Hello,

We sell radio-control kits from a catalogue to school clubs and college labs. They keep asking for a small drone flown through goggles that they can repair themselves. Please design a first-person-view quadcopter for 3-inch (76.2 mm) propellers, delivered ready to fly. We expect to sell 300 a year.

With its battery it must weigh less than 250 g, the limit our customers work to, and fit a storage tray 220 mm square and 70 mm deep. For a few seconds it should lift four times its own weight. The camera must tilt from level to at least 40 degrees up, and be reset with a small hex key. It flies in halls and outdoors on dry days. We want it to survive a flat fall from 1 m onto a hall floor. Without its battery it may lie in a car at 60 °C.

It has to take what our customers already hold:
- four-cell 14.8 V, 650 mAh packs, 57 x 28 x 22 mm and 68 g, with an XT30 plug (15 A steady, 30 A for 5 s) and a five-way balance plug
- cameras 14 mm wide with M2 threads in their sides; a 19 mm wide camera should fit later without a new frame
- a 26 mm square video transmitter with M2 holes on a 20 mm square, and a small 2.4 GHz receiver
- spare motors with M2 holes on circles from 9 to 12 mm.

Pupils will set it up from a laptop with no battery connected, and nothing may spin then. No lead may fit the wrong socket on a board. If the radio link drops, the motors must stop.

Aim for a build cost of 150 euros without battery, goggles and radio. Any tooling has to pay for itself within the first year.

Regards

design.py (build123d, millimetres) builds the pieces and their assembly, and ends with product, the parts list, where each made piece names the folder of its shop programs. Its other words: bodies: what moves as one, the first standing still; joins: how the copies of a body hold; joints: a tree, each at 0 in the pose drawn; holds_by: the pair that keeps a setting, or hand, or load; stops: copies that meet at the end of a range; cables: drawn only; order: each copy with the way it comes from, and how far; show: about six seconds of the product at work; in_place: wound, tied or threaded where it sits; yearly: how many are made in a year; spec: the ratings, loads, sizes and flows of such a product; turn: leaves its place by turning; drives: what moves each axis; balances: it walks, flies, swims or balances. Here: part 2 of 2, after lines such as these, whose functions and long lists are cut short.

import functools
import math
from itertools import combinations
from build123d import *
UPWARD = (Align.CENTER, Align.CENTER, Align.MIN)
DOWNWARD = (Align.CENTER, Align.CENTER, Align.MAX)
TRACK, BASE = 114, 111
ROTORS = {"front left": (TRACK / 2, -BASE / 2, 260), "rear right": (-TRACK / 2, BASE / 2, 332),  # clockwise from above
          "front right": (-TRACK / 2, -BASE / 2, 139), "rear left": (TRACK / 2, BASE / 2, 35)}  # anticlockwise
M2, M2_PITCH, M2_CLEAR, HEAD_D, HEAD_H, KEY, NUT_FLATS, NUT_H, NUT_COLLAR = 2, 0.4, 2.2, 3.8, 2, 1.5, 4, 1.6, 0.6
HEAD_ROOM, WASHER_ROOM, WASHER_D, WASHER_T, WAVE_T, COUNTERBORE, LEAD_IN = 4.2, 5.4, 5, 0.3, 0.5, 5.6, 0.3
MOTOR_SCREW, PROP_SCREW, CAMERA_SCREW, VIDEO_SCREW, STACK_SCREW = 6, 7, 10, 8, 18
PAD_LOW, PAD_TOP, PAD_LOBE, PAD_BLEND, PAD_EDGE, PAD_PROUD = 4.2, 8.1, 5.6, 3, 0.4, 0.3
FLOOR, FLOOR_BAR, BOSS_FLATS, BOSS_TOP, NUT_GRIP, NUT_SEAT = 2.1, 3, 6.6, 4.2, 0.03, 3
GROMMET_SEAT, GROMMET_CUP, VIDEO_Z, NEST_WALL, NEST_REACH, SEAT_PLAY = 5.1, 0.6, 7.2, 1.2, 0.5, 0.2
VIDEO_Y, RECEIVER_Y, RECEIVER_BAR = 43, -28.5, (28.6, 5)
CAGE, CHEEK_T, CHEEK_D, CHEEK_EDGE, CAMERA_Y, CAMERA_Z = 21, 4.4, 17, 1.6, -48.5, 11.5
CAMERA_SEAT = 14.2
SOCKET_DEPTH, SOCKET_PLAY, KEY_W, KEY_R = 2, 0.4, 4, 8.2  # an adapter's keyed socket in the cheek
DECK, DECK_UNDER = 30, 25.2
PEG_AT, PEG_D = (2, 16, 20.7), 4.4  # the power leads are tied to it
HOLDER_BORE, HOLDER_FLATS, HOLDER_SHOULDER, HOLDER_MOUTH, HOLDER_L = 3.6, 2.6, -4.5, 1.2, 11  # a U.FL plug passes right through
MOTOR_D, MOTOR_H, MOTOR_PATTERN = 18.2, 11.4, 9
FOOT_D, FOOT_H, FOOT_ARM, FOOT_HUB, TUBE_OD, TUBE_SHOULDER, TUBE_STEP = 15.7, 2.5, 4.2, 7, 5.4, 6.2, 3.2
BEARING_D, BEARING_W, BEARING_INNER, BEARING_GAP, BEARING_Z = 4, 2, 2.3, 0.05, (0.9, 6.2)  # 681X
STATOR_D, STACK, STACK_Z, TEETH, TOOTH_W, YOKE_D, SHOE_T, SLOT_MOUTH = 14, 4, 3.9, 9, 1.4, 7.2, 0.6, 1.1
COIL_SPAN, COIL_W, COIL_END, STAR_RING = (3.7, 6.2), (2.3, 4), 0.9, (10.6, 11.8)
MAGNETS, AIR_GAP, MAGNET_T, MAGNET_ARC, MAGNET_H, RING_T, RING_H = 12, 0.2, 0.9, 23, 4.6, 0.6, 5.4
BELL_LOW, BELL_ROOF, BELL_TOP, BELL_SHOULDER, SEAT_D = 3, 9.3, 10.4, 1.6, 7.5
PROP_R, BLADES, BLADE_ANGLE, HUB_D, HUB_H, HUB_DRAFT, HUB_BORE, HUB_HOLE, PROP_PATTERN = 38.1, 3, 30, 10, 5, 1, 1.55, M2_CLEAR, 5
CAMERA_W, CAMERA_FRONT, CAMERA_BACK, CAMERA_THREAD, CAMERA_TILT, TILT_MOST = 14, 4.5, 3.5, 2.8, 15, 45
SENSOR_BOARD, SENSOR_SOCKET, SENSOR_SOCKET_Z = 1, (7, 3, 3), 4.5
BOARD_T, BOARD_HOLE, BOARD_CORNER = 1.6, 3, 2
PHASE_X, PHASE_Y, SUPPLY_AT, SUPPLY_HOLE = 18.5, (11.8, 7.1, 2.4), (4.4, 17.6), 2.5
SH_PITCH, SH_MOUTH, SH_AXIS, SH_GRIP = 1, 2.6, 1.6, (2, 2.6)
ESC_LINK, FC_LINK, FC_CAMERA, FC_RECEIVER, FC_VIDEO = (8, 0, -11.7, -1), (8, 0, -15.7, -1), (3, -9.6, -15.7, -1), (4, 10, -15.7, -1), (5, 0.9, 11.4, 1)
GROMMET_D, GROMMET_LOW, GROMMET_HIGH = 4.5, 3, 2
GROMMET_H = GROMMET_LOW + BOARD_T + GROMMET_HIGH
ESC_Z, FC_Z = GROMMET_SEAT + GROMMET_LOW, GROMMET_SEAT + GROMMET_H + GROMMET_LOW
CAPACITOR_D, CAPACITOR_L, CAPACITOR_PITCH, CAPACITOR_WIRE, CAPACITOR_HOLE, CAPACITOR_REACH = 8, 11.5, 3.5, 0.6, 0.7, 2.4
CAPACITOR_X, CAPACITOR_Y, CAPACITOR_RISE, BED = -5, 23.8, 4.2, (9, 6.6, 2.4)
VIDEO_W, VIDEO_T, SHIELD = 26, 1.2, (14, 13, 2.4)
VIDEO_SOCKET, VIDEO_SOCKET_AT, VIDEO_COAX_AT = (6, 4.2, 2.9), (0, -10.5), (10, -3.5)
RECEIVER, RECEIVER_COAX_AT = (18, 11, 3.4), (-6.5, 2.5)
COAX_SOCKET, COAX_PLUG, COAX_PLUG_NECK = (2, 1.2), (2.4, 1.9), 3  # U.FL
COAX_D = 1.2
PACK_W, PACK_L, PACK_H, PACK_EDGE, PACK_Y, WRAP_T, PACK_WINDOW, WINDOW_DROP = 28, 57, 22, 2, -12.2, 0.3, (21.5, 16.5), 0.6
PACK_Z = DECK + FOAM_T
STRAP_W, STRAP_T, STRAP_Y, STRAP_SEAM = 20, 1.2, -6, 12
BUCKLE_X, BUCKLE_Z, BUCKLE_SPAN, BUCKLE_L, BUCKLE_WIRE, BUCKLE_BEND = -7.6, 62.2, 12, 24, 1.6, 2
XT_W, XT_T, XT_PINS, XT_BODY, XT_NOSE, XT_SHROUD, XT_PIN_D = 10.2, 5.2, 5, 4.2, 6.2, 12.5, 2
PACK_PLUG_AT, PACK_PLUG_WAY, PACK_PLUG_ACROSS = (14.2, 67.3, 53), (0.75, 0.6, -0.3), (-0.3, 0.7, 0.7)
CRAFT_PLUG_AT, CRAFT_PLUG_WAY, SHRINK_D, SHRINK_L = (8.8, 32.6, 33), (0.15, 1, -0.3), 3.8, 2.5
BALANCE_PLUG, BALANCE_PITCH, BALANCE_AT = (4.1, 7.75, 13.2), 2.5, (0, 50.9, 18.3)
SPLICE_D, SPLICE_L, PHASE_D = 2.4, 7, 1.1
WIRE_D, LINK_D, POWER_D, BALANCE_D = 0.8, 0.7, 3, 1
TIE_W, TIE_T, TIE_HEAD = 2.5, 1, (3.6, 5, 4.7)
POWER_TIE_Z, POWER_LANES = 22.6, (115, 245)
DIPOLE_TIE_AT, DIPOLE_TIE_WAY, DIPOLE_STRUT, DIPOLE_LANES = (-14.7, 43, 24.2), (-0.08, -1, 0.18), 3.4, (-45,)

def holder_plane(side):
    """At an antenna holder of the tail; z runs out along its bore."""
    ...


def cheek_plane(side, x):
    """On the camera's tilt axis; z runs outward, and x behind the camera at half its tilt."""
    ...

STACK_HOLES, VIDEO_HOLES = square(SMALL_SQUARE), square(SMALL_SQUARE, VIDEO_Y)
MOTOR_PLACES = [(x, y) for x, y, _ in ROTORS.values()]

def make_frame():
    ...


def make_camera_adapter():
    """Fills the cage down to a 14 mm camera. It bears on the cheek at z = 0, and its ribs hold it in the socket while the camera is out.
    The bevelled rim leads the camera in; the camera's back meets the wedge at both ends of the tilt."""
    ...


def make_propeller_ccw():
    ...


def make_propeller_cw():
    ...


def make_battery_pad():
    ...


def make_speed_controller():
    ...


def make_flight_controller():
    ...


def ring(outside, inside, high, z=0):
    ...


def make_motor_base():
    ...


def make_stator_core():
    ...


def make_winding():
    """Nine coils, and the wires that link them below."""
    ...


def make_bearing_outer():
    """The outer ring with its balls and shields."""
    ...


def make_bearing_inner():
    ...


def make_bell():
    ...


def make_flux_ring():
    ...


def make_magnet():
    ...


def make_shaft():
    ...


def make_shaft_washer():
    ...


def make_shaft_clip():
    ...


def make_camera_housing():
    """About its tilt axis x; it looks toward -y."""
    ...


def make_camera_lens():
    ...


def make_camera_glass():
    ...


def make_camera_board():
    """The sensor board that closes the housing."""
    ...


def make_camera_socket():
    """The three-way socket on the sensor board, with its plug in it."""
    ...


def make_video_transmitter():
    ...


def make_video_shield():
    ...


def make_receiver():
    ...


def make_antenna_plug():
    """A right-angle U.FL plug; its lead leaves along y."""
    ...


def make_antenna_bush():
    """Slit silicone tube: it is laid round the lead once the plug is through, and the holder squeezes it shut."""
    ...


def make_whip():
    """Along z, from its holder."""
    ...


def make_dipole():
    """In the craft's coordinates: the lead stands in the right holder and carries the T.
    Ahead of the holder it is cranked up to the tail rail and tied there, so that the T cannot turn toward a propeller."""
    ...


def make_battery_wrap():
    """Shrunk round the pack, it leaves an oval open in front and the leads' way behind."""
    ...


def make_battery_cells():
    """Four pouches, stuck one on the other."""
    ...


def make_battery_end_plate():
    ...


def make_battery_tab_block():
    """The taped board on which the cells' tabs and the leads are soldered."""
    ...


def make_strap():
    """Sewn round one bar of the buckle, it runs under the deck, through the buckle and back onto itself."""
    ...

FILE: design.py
def make_buckle():
    with BuildPart() as buckle:
        with BuildSketch(mode=Mode.PRIVATE) as loop:
            RectangleRounded(BUCKLE_SPAN, BUCKLE_L, BUCKLE_BEND)
        with BuildSketch(Plane.XZ):
            with Locations((BUCKLE_SPAN / 2, 0)):
                Circle(BUCKLE_WIRE / 2)
        sweep(path=loop.sketch.wire())
    return buckle.part


def xt30_outline(inset):
    """Square at the plus side and rounded at the other, so that it mates one way only."""
    with BuildSketch() as outline:
        Rectangle(XT_W - 2 * inset, XT_T - 2 * inset)
        fillet(outline.vertices().group_by(Axis.X)[-1], XT_T / 2 - inset - 0.4)
        fillet(outline.vertices().group_by(Axis.X)[0], 0.5)
    return outline.sketch


def make_xt30_socket():
    """The battery's half; its leads come from -z."""
    body, nose = xt30_outline(0), xt30_outline(0.65)
    with BuildPart() as socket:
        extrude(body, amount=XT_BODY)
        extrude(nose, amount=XT_BODY + XT_NOSE)
        with Locations(*[(0, side * XT_T / 2, XT_BODY) for side in (1, -1)]):
            Cylinder(1.3, XT_NOSE, align=UPWARD, mode=Mode.SUBTRACT)
        with Locations(*[(0, side * XT_T / 2, XT_BODY / 2) for side in (1, -1)]):
            Box(XT_W - 4, 0.6, XT_BODY - 1.6, mode=Mode.SUBTRACT)
        with Locations(*[(side * XT_PINS / 2, 0, XT_BODY + XT_NOSE) for side in (1, -1)]):
            Hole(XT_PIN_D / 2, XT_NOSE)
    return socket.part


def make_xt30_plug():
    """The craft's half; its leads come from -z."""
    body, room = xt30_outline(0), xt30_outline(0.6)
    with BuildPart() as plug:
        extrude(body, amount=XT_SHROUD)
        extrude(room.moved(Pos(0, 0, XT_SHROUD)), amount=-XT_NOSE, mode=Mode.SUBTRACT)
        with GridLocations(XT_PINS, 0, 2, 1):
            Cylinder(XT_PIN_D / 2, XT_SHROUD - 1, align=UPWARD)
    return plug.part


def make_balance_plug():
    """Its five leads come from -y."""
    with BuildPart() as plug:
        Box(*BALANCE_PLUG, align=(Align.CENTER, Align.MIN, Align.CENTER))
        with Locations(*[(-BALANCE_PLUG[0] / 2, BALANCE_PLUG[1] / 2, side * BALANCE_PLUG[2] / 3) for side in (1, -1)]):  # keys
            Box(1.2, BALANCE_PLUG[1] - 2, 0.8)
        with Locations(*[(0, BALANCE_PLUG[1], BALANCE_PITCH * k) for k in range(-2, 3)]):
            Box(1, 6, 1, mode=Mode.SUBTRACT)
    return plug.part


def make_lead_plug(ways):
    """What stands out of its socket of a keyed JST-SH plug; the wires leave along z."""
    with BuildPart() as plug:
        Box((ways + 1) * SH_PITCH, SH_GRIP[1], SH_GRIP[0], align=UPWARD)
        chamfer(plug.edges().filter_by(Axis.Z).group_by(Axis.Y)[-1], LEAD_IN)
    return plug.part


def make_shrink_sleeve():
    """Over a solder cup of the craft's plug."""
    return ring(SHRINK_D, POWER_D, SHRINK_L, -SHRINK_L)


def make_capacitor():
    """Lying along x from its bung, with its two leads bent down through the board."""
    drop = CAPACITOR_RISE + BOARD_T + CAPACITOR_WIRE
    with BuildPart() as capacitor:
        Cylinder(CAPACITOR_D / 2, CAPACITOR_L, rotation=(0, 90, 0), align=UPWARD)
        fillet(capacitor.edges().filter_by(GeomType.CIRCLE), 0.5)
        for y in (CAPACITOR_PITCH / 2, -CAPACITOR_PITCH / 2):
            with BuildLine():
                FilletPolyline((0, y, 0), (-CAPACITOR_REACH, y, 0), (-CAPACITOR_REACH, y, -drop), radius=1)
            with BuildSketch(Plane.YZ):
                with Locations((y, 0)):
                    Circle(CAPACITOR_WIRE / 2)
            sweep()
    return capacitor.part


def make_capacitor_bed():
    """The adhesive between the can and the board, about the can's axis."""
    with BuildPart() as bed:
        with Locations((CAPACITOR_L / 2, 0, -CAPACITOR_RISE)):
            Box(*BED, align=UPWARD)
        fillet(bed.edges().filter_by(Axis.Z), 1)
        Cylinder(CAPACITOR_D / 2, CAPACITOR_L, rotation=(0, 90, 0), align=UPWARD, mode=Mode.SUBTRACT)
    return bed.part


def make_grommet():
    with BuildPart() as grommet:
        Cylinder(GROMMET_D / 2, GROMMET_LOW, align=UPWARD)
        with Locations((0, 0, GROMMET_H)):
            Cylinder(GROMMET_D / 2, GROMMET_HIGH, align=DOWNWARD)
        chamfer(grommet.edges().group_by(Axis.Z)[-1], 0.4)
        Cylinder(BOARD_HOLE / 2, GROMMET_H, align=UPWARD)
        Hole(M2 / 2)
    return grommet.part


def make_washer():
    return ring(WASHER_D, M2_CLEAR, WASHER_T)


def make_wave_washer():
    return ring(WASHER_D, M2_CLEAR, WAVE_T)


def make_splice():
    with BuildPart() as splice:
        Cylinder(SPLICE_D / 2, SPLICE_L)
        chamfer(splice.edges().filter_by(GeomType.CIRCLE), 0.5)
        Hole(PHASE_D / 2)
    return splice.part


def beside(strut, wire, angle):
    """Where a wire lies against a strut, seen along both."""
    return Vector((strut + wire) / 2, 0).rotate(Axis.Z, angle)


def make_tie(strut, wire, lanes, head_at):
    """Drawn tight round a strut along z and the wires beside it; its head lies at that angle, and its tail is cut off."""
    reach = max(strut / 2, *(beside(strut, wire, angle - head_at).X + wire / 2 for angle in lanes))
    with BuildSketch() as band:
        for grown, mode in ((TIE_T, Mode.ADD), (0, Mode.SUBTRACT)):
            with BuildSketch(mode=Mode.PRIVATE) as bundle:
                Circle(strut / 2 + grown)
                with Locations(*[beside(strut, wire, angle) for angle in lanes]):
                    Circle(wire / 2 + grown)
                make_hull()
            add(bundle.sketch, mode=mode)
    with BuildPart() as tie:
        extrude(band.sketch, amount=TIE_W / 2, both=True)
        with PolarLocations(reach, 1, head_at):
            Box(*TIE_HEAD, align=(Align.MIN, Align.CENTER, Align.CENTER))
        with PolarLocations(reach + TIE_T, 1, head_at):  # the pawl's window
            Box(TIE_HEAD[0], TIE_HEAD[1] - 2 * TIE_T, TIE_W + 0.2, align=(Align.MIN, Align.CENTER, Align.CENTER), mode=Mode.SUBTRACT)
    return tie.part


@functools.cache
def make_screw(length):
    with BuildPart() as screw:
        Cylinder(HEAD_D / 2, HEAD_H, align=UPWARD)
        chamfer(screw.edges().group_by(Axis.Z)[-1], 0.2)
        Cylinder(M2 / 2, length, align=DOWNWARD)
        chamfer(screw.edges().group_by(Axis.Z)[0], 0.24)
        with BuildSketch(Plane.XY.offset(HEAD_H)):
            RegularPolygon(KEY / 2, 6, major_radius=False)
        extrude(amount=-1.1, mode=Mode.SUBTRACT)
    return screw.part


def make_nut():
    with BuildPart() as nut:
        with BuildSketch():
            RegularPolygon(NUT_FLATS / 2, 6, major_radius=False)
        extrude(amount=NUT_H)
        with Locations((0, 0, NUT_H)):
            Cone(HEAD_D / 2, HEAD_D / 2 - 0.3, NUT_COLLAR, align=UPWARD)
        Hole(M2 / 2)
    return nut.part


# Where the units stand
STATOR_PLACES = [Pos(x, y, PAD_TOP) for x, y in MOTOR_PLACES]
ROTOR_PLACES = [Pos(x, y, PAD_TOP) * Rot(0, 0, angle) for x, y, angle in ROTORS.values()]
CAMERA_PLACE = Pos(0, CAMERA_Y, CAMERA_Z) * Rot(-CAMERA_TILT, 0, 0)
PACK_PLACE = Pos(0, PACK_Y, PACK_Z + PACK_H / 2)
PACK_PLUG = Plane(PACK_PLUG_AT, x_dir=Vector(PACK_PLUG_WAY).cross(Vector(PACK_PLUG_ACROSS)).cross(Vector(PACK_PLUG_WAY)), z_dir=PACK_PLUG_WAY)
CRAFT_PLUG = Plane(CRAFT_PLUG_AT, x_dir=Vector(1, 0, 0).cross(Vector(CRAFT_PLUG_WAY)), z_dir=CRAFT_PLUG_WAY)
CAPACITOR_PLACE = Pos(CAPACITOR_X, CAPACITOR_Y, ESC_Z + BOARD_T + CAPACITOR_RISE)
COAX_PLUGS = [Pos(VIDEO_COAX_AT[0], VIDEO_Y + VIDEO_COAX_AT[1], VIDEO_Z + VIDEO_T), Pos(RECEIVER_COAX_AT[0], RECEIVER_Y + RECEIVER_COAX_AT[1], FLOOR + RECEIVER[2]) * Rot(0, 0, 30)]
POWER_TIE = Plane((*PEG_AT[:2], POWER_TIE_Z), x_dir=(0, -1, 0))
DIPOLE_TIE = Plane(DIPOLE_TIE_AT, x_dir=Vector(0, 0, 1).cross(Vector(DIPOLE_TIE_WAY)), z_dir=DIPOLE_TIE_WAY)
DIPOLE_TIED = Plane(DIPOLE_TIE.from_local_coords(beside(DIPOLE_STRUT, COAX_D, DIPOLE_LANES[0])), z_dir=DIPOLE_TIE_WAY)
FROM_BELOW = Rot(180, 0, 0)
MOTOR_SCREW_PLACES = [Pos(x, y, PAD_LOW) * Rot(0, 0, 90 * k) * Pos(MOTOR_PATTERN / 2, 0) * FROM_BELOW for x, y in MOTOR_PLACES for k in range(4)]


def mouth(socket, board_z):
    """At the mouth of a JST-SH socket; z runs out along its wires."""
    _, x, y, way = socket
    return Plane((x, y + way * SH_MOUTH, board_z + BOARD_T + SH_AXIS), x_dir=(-way, 0, 0), z_dir=(0, way, 0))


# The phase wires' ways on the left side, from the motor inward; a splice lies at each front wire's fourth point
FRONT_LEFT_WIRES = [[(45.2, -42.6, 9.6), (38.6, -37, 8.8), (32.6, -30.6, 8), (29.8, -25, 8), (26.4, -16.5, 9)],
                    [(46.2, -41.4, 9.6), (41.6, -35.2, 8.5), (36.8, -29.2, 8), (33.6, -23.6, 8), (28, -12, 9.2)],
                    [(47.4, -40.6, 9.4), (44.2, -34, 8), (40.4, -27.6, 8), (37, -22, 8.2), (29.4, -8, 9.2)]]
FRONT_RIGHT_WIRES = [[(45.4, -42.8, 9.6), (42.2, -39.8, 9), (39, -37, 8.4), (35, -32.8, 8.4), (26.4, -18, 9)],
                     [(46.4, -41.6, 9.6), (44, -38.2, 8.8), (41.2, -34.8, 8.2), (37.2, -30.6, 8.2), (28, -13.4, 9.2)],
                     [(47.6, -40.8, 9.4), (46.2, -36.4, 8.4), (43.6, -32.8, 8), (39.6, -28.6, 8), (29.4, -9, 9.2)]]
REAR_WIRES = [[(44.6, 63.6, 9.7), (34, 57.4, 8.7), (22.5, 54, 8.4), (16, 43, 8), (19.6, 25, 9.6), (21.2, 17.4, 10.3)],
              [(44.6, 64.9, 9.7), (34, 58.6, 9.7), (22.5, 55, 9.6), (17, 43, 9.2), (21, 25, 10), (22.8, 14, 10.3)],
              [(44.6, 62.3, 9.7), (34, 55.8, 8.3), (24.5, 50.5, 8), (18.6, 42, 8), (22.4, 25, 9.4), (24.2, 10.4, 10.3)]]
SPLICES = [Plane((side * way[3][0], *way[3][1:]), z_dir=(side * (way[3][0] - way[2][0]), way[3][1] - way[2][1], way[3][2] - way[2][2]))
           for side, ways in ((1, FRONT_LEFT_WIRES), (-1, FRONT_RIGHT_WIRES)) for way in ways]

if __name__ == "__main__":
    base, core, winding, outer, inner = make_motor_base(), make_stator_core(), make_winding(), make_bearing_outer(), make_bearing_inner()
    bell, flux_ring, magnet, shaft, washer, clip = make_bell(), make_flux_ring(), make_magnet(), make_shaft(), make_shaft_washer(), make_shaft_clip()
    clockwise, anticlockwise, adapter = make_propeller_cw(), make_propeller_ccw(), make_camera_adapter()
    grommet, nut, plain_washer, splice, sleeve = make_grommet(), make_nut(), make_washer(), make_splice(), make_shrink_sleeve()
    bush, antenna_plug, link_plug = make_antenna_bush(), make_antenna_plug(), make_lead_plug(FC_LINK[0])
    assembly = Compound(children=[
        Location() * make_frame(),  # Frame-1
        *[place * base for place in STATOR_PLACES],  # Motor base
        *[place * core for place in STATOR_PLACES],  # Stator core
        *[place * winding for place in STATOR_PLACES],  # Stator winding
        *[place * Pos(0, 0, z) * outer for place in STATOR_PLACES for z in BEARING_Z],  # Bearing outer ring
        *[place * Pos(0, 0, z) * inner for place in ROTOR_PLACES for z in BEARING_Z],  # Bearing inner ring
        *[place * bell for place in ROTOR_PLACES],  # Motor bell
        *[place * flux_ring for place in ROTOR_PLACES],  # Flux ring
        *[place * Rot(0, 0, 360 / MAGNETS * k) * magnet for place in ROTOR_PLACES for k in range(MAGNETS)],  # Magnet
        *[place * shaft for place in ROTOR_PLACES],  # Motor shaft
        *[place * washer for place in ROTOR_PLACES],  # Shaft washer
        *[place * clip for place in ROTOR_PLACES],  # Shaft clip
        *[place * plain_washer for place in MOTOR_SCREW_PLACES],  # Motor washer
        *[place * Pos(0, 0, WASHER_T) * make_screw(MOTOR_SCREW) for place in MOTOR_SCREW_PLACES],  # Motor screw
        *[place * Pos(0, 0, MOTOR_H) * clockwise for place in ROTOR_PLACES[:2]],  # Propeller CW
        *[place * Pos(0, 0, MOTOR_H) * anticlockwise for place in ROTOR_PLACES[2:]],  # Propeller CCW
        *[place * Pos(side * PROP_PATTERN / 2, 0, MOTOR_H + HUB_H) * make_screw(PROP_SCREW) for place in ROTOR_PLACES for side in (1, -1)],  # Propeller screw
        *[cheek_plane(side, CAGE / 2 + SOCKET_DEPTH).location * FROM_BELOW * adapter for side in (1, -1)],  # Camera adapter
        CAMERA_PLACE * make_camera_housing(),  # Camera housing-1
        CAMERA_PLACE * make_camera_lens(),  # Camera lens barrel-1
        CAMERA_PLACE * make_camera_glass(),  # Camera lens-1
        CAMERA_PLACE * make_camera_board(),  # Camera sensor board-1
        CAMERA_PLACE * make_camera_socket(),  # Camera socket-1
        *[cheek_plane(side, CAMERA_SEAT).location * make_wave_washer() for side in (1, -1)],  # Wave washer
        *[cheek_plane(side, CAMERA_SEAT + WAVE_T).location * make_screw(CAMERA_SCREW) for side in (1, -1)],  # Camera screw
        Pos(0, 0, ESC_Z) * make_speed_controller(),  # Speed controller-1
        Pos(0, 0, FC_Z) * make_flight_controller(),  # Flight controller-1
        CAPACITOR_PLACE * make_capacitor(),  # Capacitor-1
        CAPACITOR_PLACE * make_capacitor_bed(),  # Capacitor bed-1
        *[Pos(x, y, z - GROMMET_LOW) * grommet for z in (ESC_Z, FC_Z) for x, y in STACK_HOLES],  # Grommet
        *[Pos(x, y, GROMMET_SEAT + 2 * GROMMET_H) * make_screw(STACK_SCREW) for x, y in STACK_HOLES],  # Stack screw
        *[Pos(x, y, NUT_SEAT) * FROM_BELOW * nut for x, y in STACK_HOLES + VIDEO_HOLES],  # Lock nut
        *[place.location * link_plug for place in (mouth(ESC_LINK, ESC_Z), mouth(FC_LINK, FC_Z))],  # Link plug
        mouth(FC_RECEIVER, FC_Z).location * make_lead_plug(FC_RECEIVER[0]),  # Signal plug-1
        mouth(FC_VIDEO, FC_Z).location * make_lead_plug(FC_VIDEO[0]),  # Video plug-1
        mouth(FC_CAMERA, FC_Z).location * make_lead_plug(FC_CAMERA[0]),  # Camera plug-1
        Pos(0, VIDEO_Y, VIDEO_Z) * make_video_transmitter(),  # Video transmitter-1
        Pos(0, VIDEO_Y, VIDEO_Z) * make_video_shield(),  # Transmitter shield-1
        *[Pos(x, y, VIDEO_Z + VIDEO_T) * make_screw(VIDEO_SCREW) for x, y in VIDEO_HOLES],  # Transmitter screw
        Pos(0, RECEIVER_Y, FLOOR) * make_receiver(),  # Receiver-1
        holder_plane(1).location * make_whip(),  # Video antenna-1
        Location() * make_dipole(),  # Receiver antenna-1
        *[holder_plane(side).offset(HOLDER_SHOULDER).location * bush for side in (1, -1)],  # Antenna bush
        *[place * antenna_plug for place in COAX_PLUGS],  # Antenna plug
        Pos(0, 0, DECK) * make_battery_pad(),  # Battery pad-1
        PACK_PLACE * make_battery_wrap(),  # Battery wrap-1
        PACK_PLACE * make_battery_cells(),  # Battery cells-1
        PACK_PLACE * make_battery_end_plate(),  # Battery end plate-1
        PACK_PLACE * make_battery_tab_block(),  # Battery tab block-1
        Location() * make_strap(),  # Strap-1
        Pos(BUCKLE_X, STRAP_Y, BUCKLE_Z) * make_buckle(),  # Strap buckle-1
        PACK_PLUG.location * make_xt30_socket(),  # Battery plug-1
        CRAFT_PLUG.location * make_xt30_plug(),  # Power plug-1
        *[CRAFT_PLUG.location * Pos(side * XT_PINS / 2, 0) * sleeve for side in (1, -1)],  # Shrink sleeve
        Pos(BALANCE_AT) * make_balance_plug(),  # Balance plug-1
        *[place.location * splice for place in SPLICES],  # Splice sleeve
        POWER_TIE.location * make_tie(PEG_D, POWER_D, POWER_LANES, 0),  # Power lead tie-1
        DIPOLE_TIE.location * make_tie(DIPOLE_STRUT, COAX_D, DIPOLE_LANES, DIPOLE_LANES[0]),  # Antenna lead tie-1
    ])


def lead(d, colour, start, leaves, between, end, arrives, bodies=("frame", "frame")):
    """A cable from one terminal to another, running smoothly through the points between; a Plane among them sets its direction there."""
    points = [Vector(start), *(p.origin if isinstance(p, Plane) else Vector(p) for p in between), Vector(end)]
    ways = [Vector(leaves), *(p.z_dir if isinstance(p, Plane) else (b - a).normalized() + (c - b).normalized() for p, a, b, c in zip(between, points, points[1:], points[2:])), Vector(arrives)]
    on = [bodies[0]] + [bodies[1]] * (len(points) - 1)
    return {"d": d, "finish": colour + " rubber", "through": [[body, [round(v, 2) for v in p], [round(v, 3) for v in way.normalized()]] for body, p, way in zip(on, points, ways)]}


def phase_wires(side, end, ways, lanes, splices=None):
    """Three wires from a motor's coils, out between two arms of its base, to their pads on the speed controller."""
    out, wires = Vector(-side, 1).normalized(), []
    for k, (way, lane) in enumerate(zip(ways, lanes)):
        foot = Vector(side * TRACK / 2, end * BASE / 2, PAD_TOP + STACK_Z - COIL_END - PHASE_D / 2 - 0.1) + Vector(side, 1).normalized() * (lane * (PHASE_D + 0.1))
        between = [foot + out * (MOTOR_D / 2 - 0.6) - Vector(0, 0, 0.3), *((side * x, y, z) for x, y, z in way)]
        if splices:
            between[4:5] = [splices[k].offset(-SPLICE_L / 2), splices[k].offset(SPLICE_L / 2)]
            del between[3]
        wires.append(lead(PHASE_D, "black", foot + out * (STAR_RING[0] / 2), out, between, (side * PHASE_X, end * PHASE_Y[k], ESC_Z + BOARD_T + PHASE_D / 2), (-side, -0.8 * end, 0)))
    return wires


def pin(socket, board_z, number):
    """Where the wire of that pin leaves its plug."""
    return mouth(socket, board_z).from_local_coords(((number - (socket[0] + 1) / 2) * SH_PITCH, 0, SH_GRIP[0]))


def coax_end(place):
    """Where the lead leaves a U.FL plug, and its way."""
    return (place * Pos(0, COAX_PLUG_NECK, COAX_PLUG[1] - COAX_D / 2 - 0.1)).position, place.y_axis.direction


def copies(name, first, last=None):
    return [f"{name}-{k}" for k in range(first, (last or first) + 1)]


def stator(k):
    return [f"{name}-{k}" for name in ("Motor base", "Stator core", "Stator winding")] + copies("Bearing outer ring", 2 * k - 1, 2 * k)


def rotor(k):
    return ([f"{name}-{k}" for name in ("Motor bell", "Flux ring", "Motor shaft", "Shaft washer", "Shaft clip")]
            + copies("Bearing inner ring", 2 * k - 1, 2 * k) + copies("Magnet", MAGNETS * (k - 1) + 1, MAGNETS * k))


def tapped(start, end):
    return {"male": False, "d": M2, "pitch": M2_PITCH, "from": start, "to": end}


def unit(name, material, finish, grams, **more):
    return {"bought": name, "material": material, "finish": finish, "grams": grams, **more}


def screw(length):
    return {"bought": f"ISO4762 M2x{length}", "finish": "blackened steel"}


MOTOR = "brushless motor 1404, 3800 KV, 16.8 V 12 A, outrunner with nine teeth and twelve magnets"
CAMERA = "FPV nano camera 14 mm, 5 V 0.5 W"
TRANSMITTER = "video transmitter 5.8 GHz 200 mW, 5 V 1.5 W, 20 mm mount"
PACK = "lithium polymer battery pack 4S, 14.8 V, 650 mAh, 75 C, with XT30 and balance leads"
PIGTAIL = "XT30 plug on 16 AWG leads with shrink sleeves, 15 A steady, 30 A burst"
STRAP = "hook-and-loop battery strap 20 mm with steel buckle"
PROPELLER = "three-blade propeller 3 x 2 x 3, 1.5 mm bore, two M2 holes 5 mm apart"
TIE = "cable tie 2.5 x 100, nylon, 80 N"
CORAL, BELL_BLUE, PROP_BLUE = "#f58262 plastic", "#1f3f9a anodised aluminium", "#35b0c8 clear plastic"
PROPELLERS = ["Propeller CW-1", "Propeller CW-2", "Propeller CCW-1", "Propeller CCW-2"]
CAMERA_COPIES = ["Camera housing-1", "Camera lens barrel-1", "Camera lens-1", "Camera sensor board-1", "Camera socket-1"]
PACK_COPIES = ["Battery wrap-1", "Battery cells-1", "Battery end plate-1", "Battery tab block-1"]
PACK_REAR = PACK_Y + PACK_L / 2 - WRAP_T
CAMERA_BACKWARD = Vector(0, math.cos(math.radians(CAMERA_TILT)), -math.sin(math.radians(CAMERA_TILT)))
FULL_SPEED = 40000 * 6  # degrees a second at 40,000 rpm

product = {
    "name": "3-inch FPV quadcopter",
    "yearly": 300,
    "pieces": {
        "Frame": {"folder": "frame", "material": "PETG", "finish": CORAL},
        "Camera adapter": {"folder": "camera_adapter", "material": "PETG", "finish": CORAL},
        "Battery pad": {"folder": "battery_pad", "material": "foam", "finish": "black foam"},
        "Speed controller": {"folder": "speed_controller", "material": "FR4", "finish": "black plastic"},
        "Flight controller": {"folder": "flight_controller", "material": "FR4", "finish": "black plastic"},
        "Propeller CW": unit(f"{PROPELLER}, clockwise", "PC", PROP_BLUE, 1),
        "Propeller CCW": unit(f"{PROPELLER}, anticlockwise", "PC", PROP_BLUE, 1),
        "Motor base": unit(MOTOR, "aluminium 7075", BELL_BLUE, 0.9, threads=[tapped([x, y, 0], [x, y, FOOT_H]) for r in (MOTOR_PATTERN / 2, -MOTOR_PATTERN / 2) for x, y in ((r, 0), (0, r))]),
        "Stator core": unit(MOTOR, "silicon steel", "#3f7d4a paint", 2.3),
        "Stator winding": unit(MOTOR, "copper", "copper", 1.8),
        "Bearing outer ring": unit(MOTOR, "bearing steel", "steel", 0.1),
        "Bearing inner ring": unit(MOTOR, "bearing steel", "steel", 0.04),
        "Motor bell": unit(MOTOR, "aluminium 7075", BELL_BLUE, 1.2, threads=[tapped([x, 0, MOTOR_H], [x, 0, BELL_ROOF]) for x in (PROP_PATTERN / 2, -PROP_PATTERN / 2)]),
        "Flux ring": unit(MOTOR, "mild steel", "blackened steel", 1.3),
        "Magnet": unit(MOTOR, "neodymium", "nickel", 0.1),
        "Motor shaft": unit(MOTOR, "hardened steel", "steel", 0.22),
        "Shaft washer": unit(MOTOR, "brass", "brass", 0.01),
        "Shaft clip": unit(MOTOR, "spring steel", "blackened steel", 0.01),
        "Camera housing": unit(CAMERA, "ABS", "black plastic", 0.9, threads=[tapped([side * CAMERA_W / 2, 0, 0], [side * (CAMERA_W / 2 - CAMERA_THREAD), 0, 0]) for side in (1, -1)]),
        "Camera lens barrel": unit(CAMERA, "PC", "black plastic", 1),
        "Camera lens": unit(CAMERA, "glass", "#10141c glass", 0.1),
        "Camera sensor board": unit(CAMERA, "FR4", "black plastic", 0.5),
        "Camera socket": unit(CAMERA, "PA6", "#e6dcc3 plastic", 0.1),
        "Video transmitter": unit(TRANSMITTER, "FR4", "black plastic", 2.4),
        "Transmitter shield": unit(TRANSMITTER, "nickel silver", "nickel", 0.8),
        "Receiver": unit("radio receiver 2.4 GHz, 5 V 0.3 W, in shrink sleeve", "FR4", "black plastic", 0.7),
        "Video antenna": unit("sleeved whip antenna 5.8 GHz", "coaxial cable in rubber sleeve", "black rubber", 0.6),
        "Receiver antenna": unit("T dipole antenna 2.4 GHz", "coaxial cable in rubber sleeve", "black rubber", 0.8),
        "Antenna plug": unit("U.FL right-angle plug, crimped on the antenna's lead", "brass", "gold", 0.05),
        "Antenna bush": unit("silicone tube 1 x 4, cut 5 long and slit", "silicone", "black rubber", 0.07),
        "Battery wrap": unit(PACK, "PVC", "#6b665e plastic", 2),
        "Battery cells": unit(PACK, "foil pouch, lithium polymer", "silver foil", 62),
        "Battery end plate": unit(PACK, "FR4", "#33291f plastic", 1),
        "Battery tab block": unit(PACK, "FR4", "black plastic", 3),
        "Battery plug": unit("XT30 socket, 15 A steady, 30 A burst", "PA6", "#f0c030 plastic", 0.9),
        "Balance plug": unit("JST-XH plug, 5 ways", "PA6", "white plastic", 0.4),
        "Power plug": unit(PIGTAIL, "PA6", "#f0c030 plastic", 0.8),
        "Shrink sleeve": unit(PIGTAIL, "polyolefin", "black plastic", 0.02),
        "Strap": unit(STRAP, "webbing", "black fabric", 2.6, flexible=True),
        "Strap buckle": unit(STRAP, "steel", "chrome", 1.4),
        "Capacitor": unit("electrolytic capacitor 330 uF 25 V, low ESR, 8 x 11.5", "aluminium", "black plastic", 1),
        "Grommet": unit("silicone damping grommet M2 x 6.6 for a 3 mm hole", "silicone", "yellow rubber", 0.08),
        "Capacitor bed": unit("bead of polyurethane staking adhesive for electronics", "polyurethane resin", "white plastic", 0.1),
        "Link plug": unit("JST-SH plug, 8 ways", "PA6", "white plastic", 0.08),
        "Signal plug": unit("JST-SH plug, 4 ways", "PA6", "white plastic", 0.05),
        "Video plug": unit("JST-SH plug, 5 ways", "PA6", "white plastic", 0.06),
        "Camera plug": unit("JST-SH plug, 3 ways", "PA6", "white plastic", 0.04),
        "Splice sleeve": unit("solder splice in shrink sleeve, 26 AWG", "polyolefin", "#d8cf9c plastic", 0.04),
        "Power lead tie": unit(TIE, "PA66", "black plastic", 0.2, flexible=True),
        "Antenna lead tie": unit(TIE, "PA66", "black plastic", 0.2, flexible=True),
        # Motor and propeller screws carry a dry locking patch on their threads
        # The motor screws are tightened to 0.07 N m: 175 N on the 12 mm2 of pad under each washer is under 15 MPa.
        "Motor washer": {"bought": "ISO7089 M2", "finish": "blackened steel"},
        "Motor screw": screw(MOTOR_SCREW), "Camera screw": screw(CAMERA_SCREW),
        "Transmitter screw": screw(VIDEO_SCREW), "Stack screw": screw(STACK_SCREW),
        "Propeller screw": unit("socket cap screw M2 x 7 for propellers", "steel", "blackened steel", 0.3, threads=[{**tapped([0, 0, 0], [0, 0, -PROP_SCREW]), "male": True}]),
        "Wave washer": {"bought": "DIN137 M2", "finish": "blackened steel"},
        "Lock nut": {"bought": "ISO10511 M2", "finish": "zinc steel"},
    },
    "bodies": {"frame": ["Frame-1"],
               **{f"{name} rotor": [*rotor(k), PROPELLERS[k - 1], *copies("Propeller screw", 2 * k - 1, 2 * k)] for k, name in enumerate(ROTORS, 1)},
               "camera": [*CAMERA_COPIES, *copies("Camera screw", 1, 2)]},
    "joins": [["Battery pad-1", "Frame-1", "glue"], ["Receiver-1", "Frame-1", "glue"],  # self-adhesive foam and double-sided tape, which peel off again
              ["Capacitor-1", "Speed controller-1", "solder"], ["Capacitor bed-1", "Capacitor-1", "glue"], ["Capacitor bed-1", "Speed controller-1", "glue"],
              *[[name, "Frame-1", "press"] for name in copies("Lock nut", 1, 8) + copies("Camera adapter", 1, 2) + copies("Antenna bush", 1, 2)],
              ["Video antenna-1", "Antenna bush-1", "press"], ["Receiver antenna-1", "Antenna bush-2", "press"],
              ["Antenna plug-1", "Video transmitter-1", "press"], ["Antenna plug-2", "Receiver-1", "press"], ["Balance plug-1", "Frame-1", "snap"],
              ["Strap-1", "Battery wrap-1", "tie"], ["Strap-1", "Frame-1", "tie"],  # drawn tight round pack and deck, closed by hook and loop, and opened to change the pack
              ["Power lead tie-1", "Frame-1", "tie"], ["Antenna lead tie-1", "Frame-1", "tie"], ["Antenna lead tie-1", "Receiver antenna-1", "tie"]],
    "joints": [*[{"name": name, "type": "hinge", "on": "frame", "moves": f"{name} rotor", "at": [x, y, PAD_TOP], "axis": [0, 0, -1 if k < 2 else 1]} for k, (name, (x, y, _)) in enumerate(ROTORS.items())],
               # The screws turn with the camera, and their wave washers keep it squeezed between the keyed adapters.
               {"name": "camera tilt", "type": "hinge", "on": "frame", "moves": "camera", "at": [0, CAMERA_Y, CAMERA_Z], "axis": [-1, 0, 0],
                "range": [-CAMERA_TILT, TILT_MOST - CAMERA_TILT], "holds_by": ["Camera adapter-1", "Camera housing-1"]}],
    "stops": [{"joint": "camera tilt", "at": at, "between": ["Camera sensor board-1", "Camera adapter-1"]} for at in (-CAMERA_TILT, TILT_MOST - CAMERA_TILT)],
    # 2.5 mN m an ampere: 6 A steadily, 12 A for a burst, less the iron's loss
    "drives": [{"joint": name, "by": [f"Stator winding-{k}", f"Motor bell-{k}"], "rated": 0.014, "peak": 0.028, "speed": FULL_SPEED, "brake": False} for k, name in enumerate(ROTORS, 1)],
    "balances": True,

    # Battery rail: 14.8 V (16.8 V full) from the pack, 48 A at most, by 16 AWG leads and the XT30 pair to the speed controller's J1; an 18 V suppressor and the capacitor take the spikes.
    #   Hover takes 3 A. Full throttle would take 44 A; the flight controller reads the shunts and holds the current to the plugs' ratings: 30 A for 5 s, then 15 A.
    #   The plugs stand apart: that is the craft's off switch. The speed controller opens the bridges of a stalled motor; the pack has no fuse yet,
    # and the charger watches each cell through the balance plug.
    #   Each motor, 12 A peak: three half bridges of 40 V, 35 A transistors with gate resistors on the speed controller, by three phase wires. No brakes or encoders: the bridges brake, and back-EMF gives the position.
    # 9 V rail: a 0.1 A linear regulator on the speed controller feeds the four gate drivers, 15 mA in all.
    # 5 V rail: 2 A step-down converter on the flight controller, fed by a 2 A fuse through the eight-way link, which also carries the four throttle lines and the current signal.
    #   Camera 0.1 A: three wires (5 V, ground, video). Video transmitter 0.3 A: four wires (5 V, ground, video with the display, control) in a five-way plug, its last way empty. Buzzer 0.1 A, on the board.
    # 4.5 V rail: from the 5 V rail or from USB, through a diode each, 0.25 A; USB feeds nothing else, and an ESD array guards its lines at the socket. Receiver 0.06 A: four wires (4.5 V, ground, serial pair).
    # 3.3 V rails: a step-down converter on the speed controller and a linear regulator on the flight controller, 0.2 A each at most, for the processors, the display chip and the inertial sensor.
    # Stop: the radio's arming switch, or loss of its signal, ends the throttle frames, and all twelve half bridges open.
    "cables": [
        *phase_wires(1, -1, FRONT_LEFT_WIRES, (-1, 0, 1), SPLICES[:3]), *phase_wires(-1, -1, FRONT_RIGHT_WIRES, (-1, 0, 1), SPLICES[3:]),
        *phase_wires(1, 1, REAR_WIRES, (0, 1, -1)), *phase_wires(-1, 1, REAR_WIRES, (0, 1, -1)),
        # battery leads
        lead(POWER_D, "black", (-9.4, PACK_REAR, 50.4), (0.05, 1, 0.15), [(-7.4, 32, 52.6), (-5.4, 48, 53.8), (1, 61.6, 54.8)], PACK_PLUG.from_local_coords((XT_PINS / 2, 0, 0)), PACK_PLUG.z_dir),
        lead(POWER_D, "#a8321e", (-9.4, PACK_REAR, 47.2), (0.1, 1, 0.05), [(-7.6, 39, 49.3), (-3.6, 52.4, 50.5), (4.4, 59.6, 52.3)], PACK_PLUG.from_local_coords((-XT_PINS / 2, 0, 0)), PACK_PLUG.z_dir),
        *[lead(BALANCE_D, "red" if k == 4 else "black", (-6, PACK_REAR, 50.4 - 1.3 * k), (0.1, 1, -0.1), [(-4, 28.5 - 0.5 * k, 45.6 - 1.5 * k), (-2.4, 41 - 1.2 * k, 31 - 1.9 * k)],
               Vector(BALANCE_AT) + Vector(0, 0, BALANCE_PITCH * (2 - k)), (0, 1, 0)) for k in range(5)],
        # power lead: tied just above the board; its free end lets the plug swing up to meet the pack's, with no lead bent under 9 mm radius
        *[lead(POWER_D, colour, (-side * SUPPLY_AT[0], SUPPLY_AT[1], ESC_Z + BOARD_T), (0, 0, 1),
               [Plane(POWER_TIE.from_local_coords(beside(PEG_D, POWER_D, -side * POWER_LANES[0]))), *way, Plane(CRAFT_PLUG.from_local_coords((side * XT_PINS / 2, 0, -SHRINK_L)), z_dir=CRAFT_PLUG_WAY)],
               CRAFT_PLUG.from_local_coords((side * XT_PINS / 2, 0, 0)), CRAFT_PLUG_WAY)
          for side, colour, way in ((1, "black", [(-0.4, 19, 30.3), (4.8, 23.7, 36.1)]), (-1, "red", [(5.8, 19.4, 28.1), (7, 23.8, 31.3)]))],
        # eight-way link between the boards
        *[lead(LINK_D, colour, pin(ESC_LINK, ESC_Z, k), (0, -1, 0), [Plane(pin(FC_LINK, ESC_Z, k), z_dir=(0, -1, 0)), Plane(pin(FC_LINK, (ESC_Z + FC_Z) / 2, k) - Vector(0, GROMMET_H / 2))],
               pin(FC_LINK, FC_Z, k), (0, 1, 0)) for k, colour in enumerate(("black", "red", "white", "white", "white", "white", "yellow", "black"), 1)],
        # camera, receiver and video transmitter
        *[lead(WIRE_D, colour, (CAMERA_PLACE * Pos(1.2 - 1.2 * k, CAMERA_BACK + SENSOR_BOARD + SENSOR_SOCKET[1], SENSOR_SOCKET_Z)).position, CAMERA_BACKWARD,
               [(-0.2 - 1.2 * k, -32.4 - 0.4 * k, 10.4), (-5.6 - k, -29.2 - 0.6 * k, 12.6), (-8.2 - 1.1 * k, -25.6, 16.4)], pin(FC_CAMERA, FC_Z, 3 - k), (0, 1, 0), ("camera", "frame")) for k, colour in enumerate(("yellow", "black", "red"))],
        *[lead(WIRE_D, colour, (4 + 1.3 * k, RECEIVER_Y, FLOOR + RECEIVER[2]), (0, 0, 1), [(6.2 + 1.15 * k, -27, 13.6)], pin(FC_RECEIVER, FC_Z, k + 1), (0, 1, 0)) for k, colour in enumerate(("red", "black", "white", "blue"))],
        *[lead(WIRE_D, colour, pin(FC_VIDEO, FC_Z, k + 1), (0, 1, 0), [Plane((2.4 - k, CAPACITOR_Y + 2, 18.8), z_dir=(0, 1, 0))], (1.5 - k, VIDEO_Y + VIDEO_SOCKET_AT[1], VIDEO_Z + VIDEO_T + VIDEO_SOCKET[2]), (0, 0, -1))
          for k, colour in enumerate(("red", "black", "yellow", "green"))],
        # antenna leads
        lead(COAX_D, "black", *coax_end(COAX_PLUGS[0]), [(9.7, 47.6, 13), holder_plane(1).offset(1 - HOLDER_L)], holder_plane(1).offset(HOLDER_SHOULDER).origin, holder_plane(1).z_dir),
        lead(COAX_D, "black", *coax_end(COAX_PLUGS[1]), [(-13.6, -15.5, 6), (-15, -8, 5.8), (-15, 10, 5.8), (-13, 25, 9), (-11.6, 32, 19)], DIPOLE_TIED.offset(TIE_W).origin, -DIPOLE_TIED.z_dir),
    ],
    "order": [
        {"put": ["Frame-1"]},
        {"put": copies("Lock nut", 1, 8), "from": [0, 0, -1], "travel": 6},
        {"put": ["Video transmitter-1", "Transmitter shield-1"], "path": [[0, 0, 2], [0, 4 - VIDEO_Y, 0], [70, 0, 0]]},  # in through the open side, and back into the tail
        {"put": ["Receiver-1"], "path": [[0, 0, 6], [0, -50, 0]]},
        # All soldering is done on the bench: capacitor, power lead and the motors' wires. The motors are led through the cage's windows on their wires
        # The transmitter is still loose then: it is lifted from its nests and pushed to the far side while each rear motor passes, and screwed down afterwards.
        {"group": "lower board", "steps": [{"put": ["Speed controller-1"]}, {"put": copies("Grommet", 1, 4), "from": [0, 0, -1], "travel": 8}, {"put": ["Capacitor-1"], "from": [0, 0, 1], "travel": 12},
                                           {"put": ["Capacitor bed-1"], "in_place": "poured"}, {"put": ["Link plug-1"], "from": [0, -1, 0], "travel": 6}]},
        {"put": ["@lower board"], "path": [[0, 0, 1], [0, -3, 0], [70, 0, 0]]},
        {"put": copies("Transmitter screw", 1, 4), "from": [0, 0, 1], "travel": 32},
        {"put": ["Video antenna-1"], "from": list(holder_plane(1).z_dir), "travel": 12},
        {"put": ["Receiver antenna-1"], "in_place": "threaded"},
        *[{"put": [f"Antenna bush-{k}"], "path": [list(holder_plane(side).z_dir * 7), list(holder_plane(side).x_dir * -6)]} for k, side in ((1, 1), (2, -1))],
        *[{"put": [f"Antenna plug-{k}"], "path": [[0, 0, 4], [0, y, 0], [0, 0, 30]]} for k, y in ((1, 4), (2, -8))],  # they come on the antennas' leads
        {"put": ["Power plug-1", *copies("Shrink sleeve", 1, 2)], "from": [0, 0, 1], "travel": 20},
        # The camera goes in before the motors are set on their pads: the front bells stand in line with its screws.
        *[{"put": [f"Camera adapter-{k}"], "path": [[-side * 3, 0, 0], [0, 0, 40]]} for k, side in ((1, 1), (2, -1))],
        {"put": CAMERA_COPIES, "from": [0, -1, 0], "travel": 30},
        *[{"put": [f"{name}-{k}"], "from": [side, 0, 0], "travel": 12} for k, side in ((1, 1), (2, -1)) for name in ("Wave washer", "Camera screw")],
        *[{"put": stator(k) + rotor(k), "from": [0, 0, 1], "travel": 20} for k in range(1, 5)],
        {"put": copies("Motor washer", 1, 16), "from": [0, 0, -1], "travel": 10},
        {"put": copies("Motor screw", 1, 16), "from": [0, 0, -1], "travel": 10},
        *[{"put": copies("Splice sleeve", k, k + 2), "from": [side, 0.6, 0], "travel": 50} for k, side in ((1, 1), (4, -1))],  # they come on the motors' wires
        {"group": "upper board", "steps": [{"put": ["Flight controller-1"]}, {"put": copies("Grommet", 5, 8), "from": [0, 0, -1], "travel": 8}]},
        {"put": ["@upper board"], "turn": {"at": [-4, -4, FC_Z], "axis": [0, 0, 1], "angle": 15}, "path": [[0, 0, 1.2], [0, 1, 0], [75, 20, 0]]},  # slanting, so that its sockets pass the side strut
        {"put": copies("Stack screw", 1, 4), "from": [0, 0, 1], "travel": 32},
        {"put": ["Link plug-2", "Signal plug-1", "Camera plug-1"], "path": [[0, -4, 0], [0, 0, 3], [-2, 0, 0]]},
        {"put": ["Video plug-1"], "path": [[0, 3, 0], [0, 3, 2], [0, 0, 20]]},
        {"put": ["Power lead tie-1", "Antenna lead tie-1"], "in_place": "tied"},
        {"put": ["Battery pad-1"], "from": [0, 0, 1], "travel": 10},
        {"put": PACK_COPIES, "from": [0, 0, 1], "travel": 30},
        {"put": ["Battery plug-1"], "from": [0, 0, 1], "travel": 40},  # both plugs come with the pack, on its leads
        {"put": ["Balance plug-1"], "path": [[0, -11, 0], [0, 0, 30]]},
        {"put": ["Strap-1", "Strap buckle-1"], "in_place": "threaded"},
        {"put": PROPELLERS, "from": [0, 0, 1], "travel": 10},
        {"put": copies("Propeller screw", 1, 8), "from": [0, 0, 1], "travel": 10},
    ],
    "show": [{"move": {"camera tilt": TILT_MOST - CAMERA_TILT}, "seconds": 0.8}, {"move": {"camera tilt": 10}, "seconds": 0.6},
             {"move": {name: 360 for name in ROTORS}, "seconds": 1.2, "steady": True},
             {"move": {name: 2520 for name in ROTORS}, "seconds": 2, "steady": True},
             {"move": {name: 4680 if k < 2 else 3600 for k, name in enumerate(ROTORS)}, "seconds": 1.6, "steady": True}],
    "spec": {"grams": 190, "volts": 14.8},
}
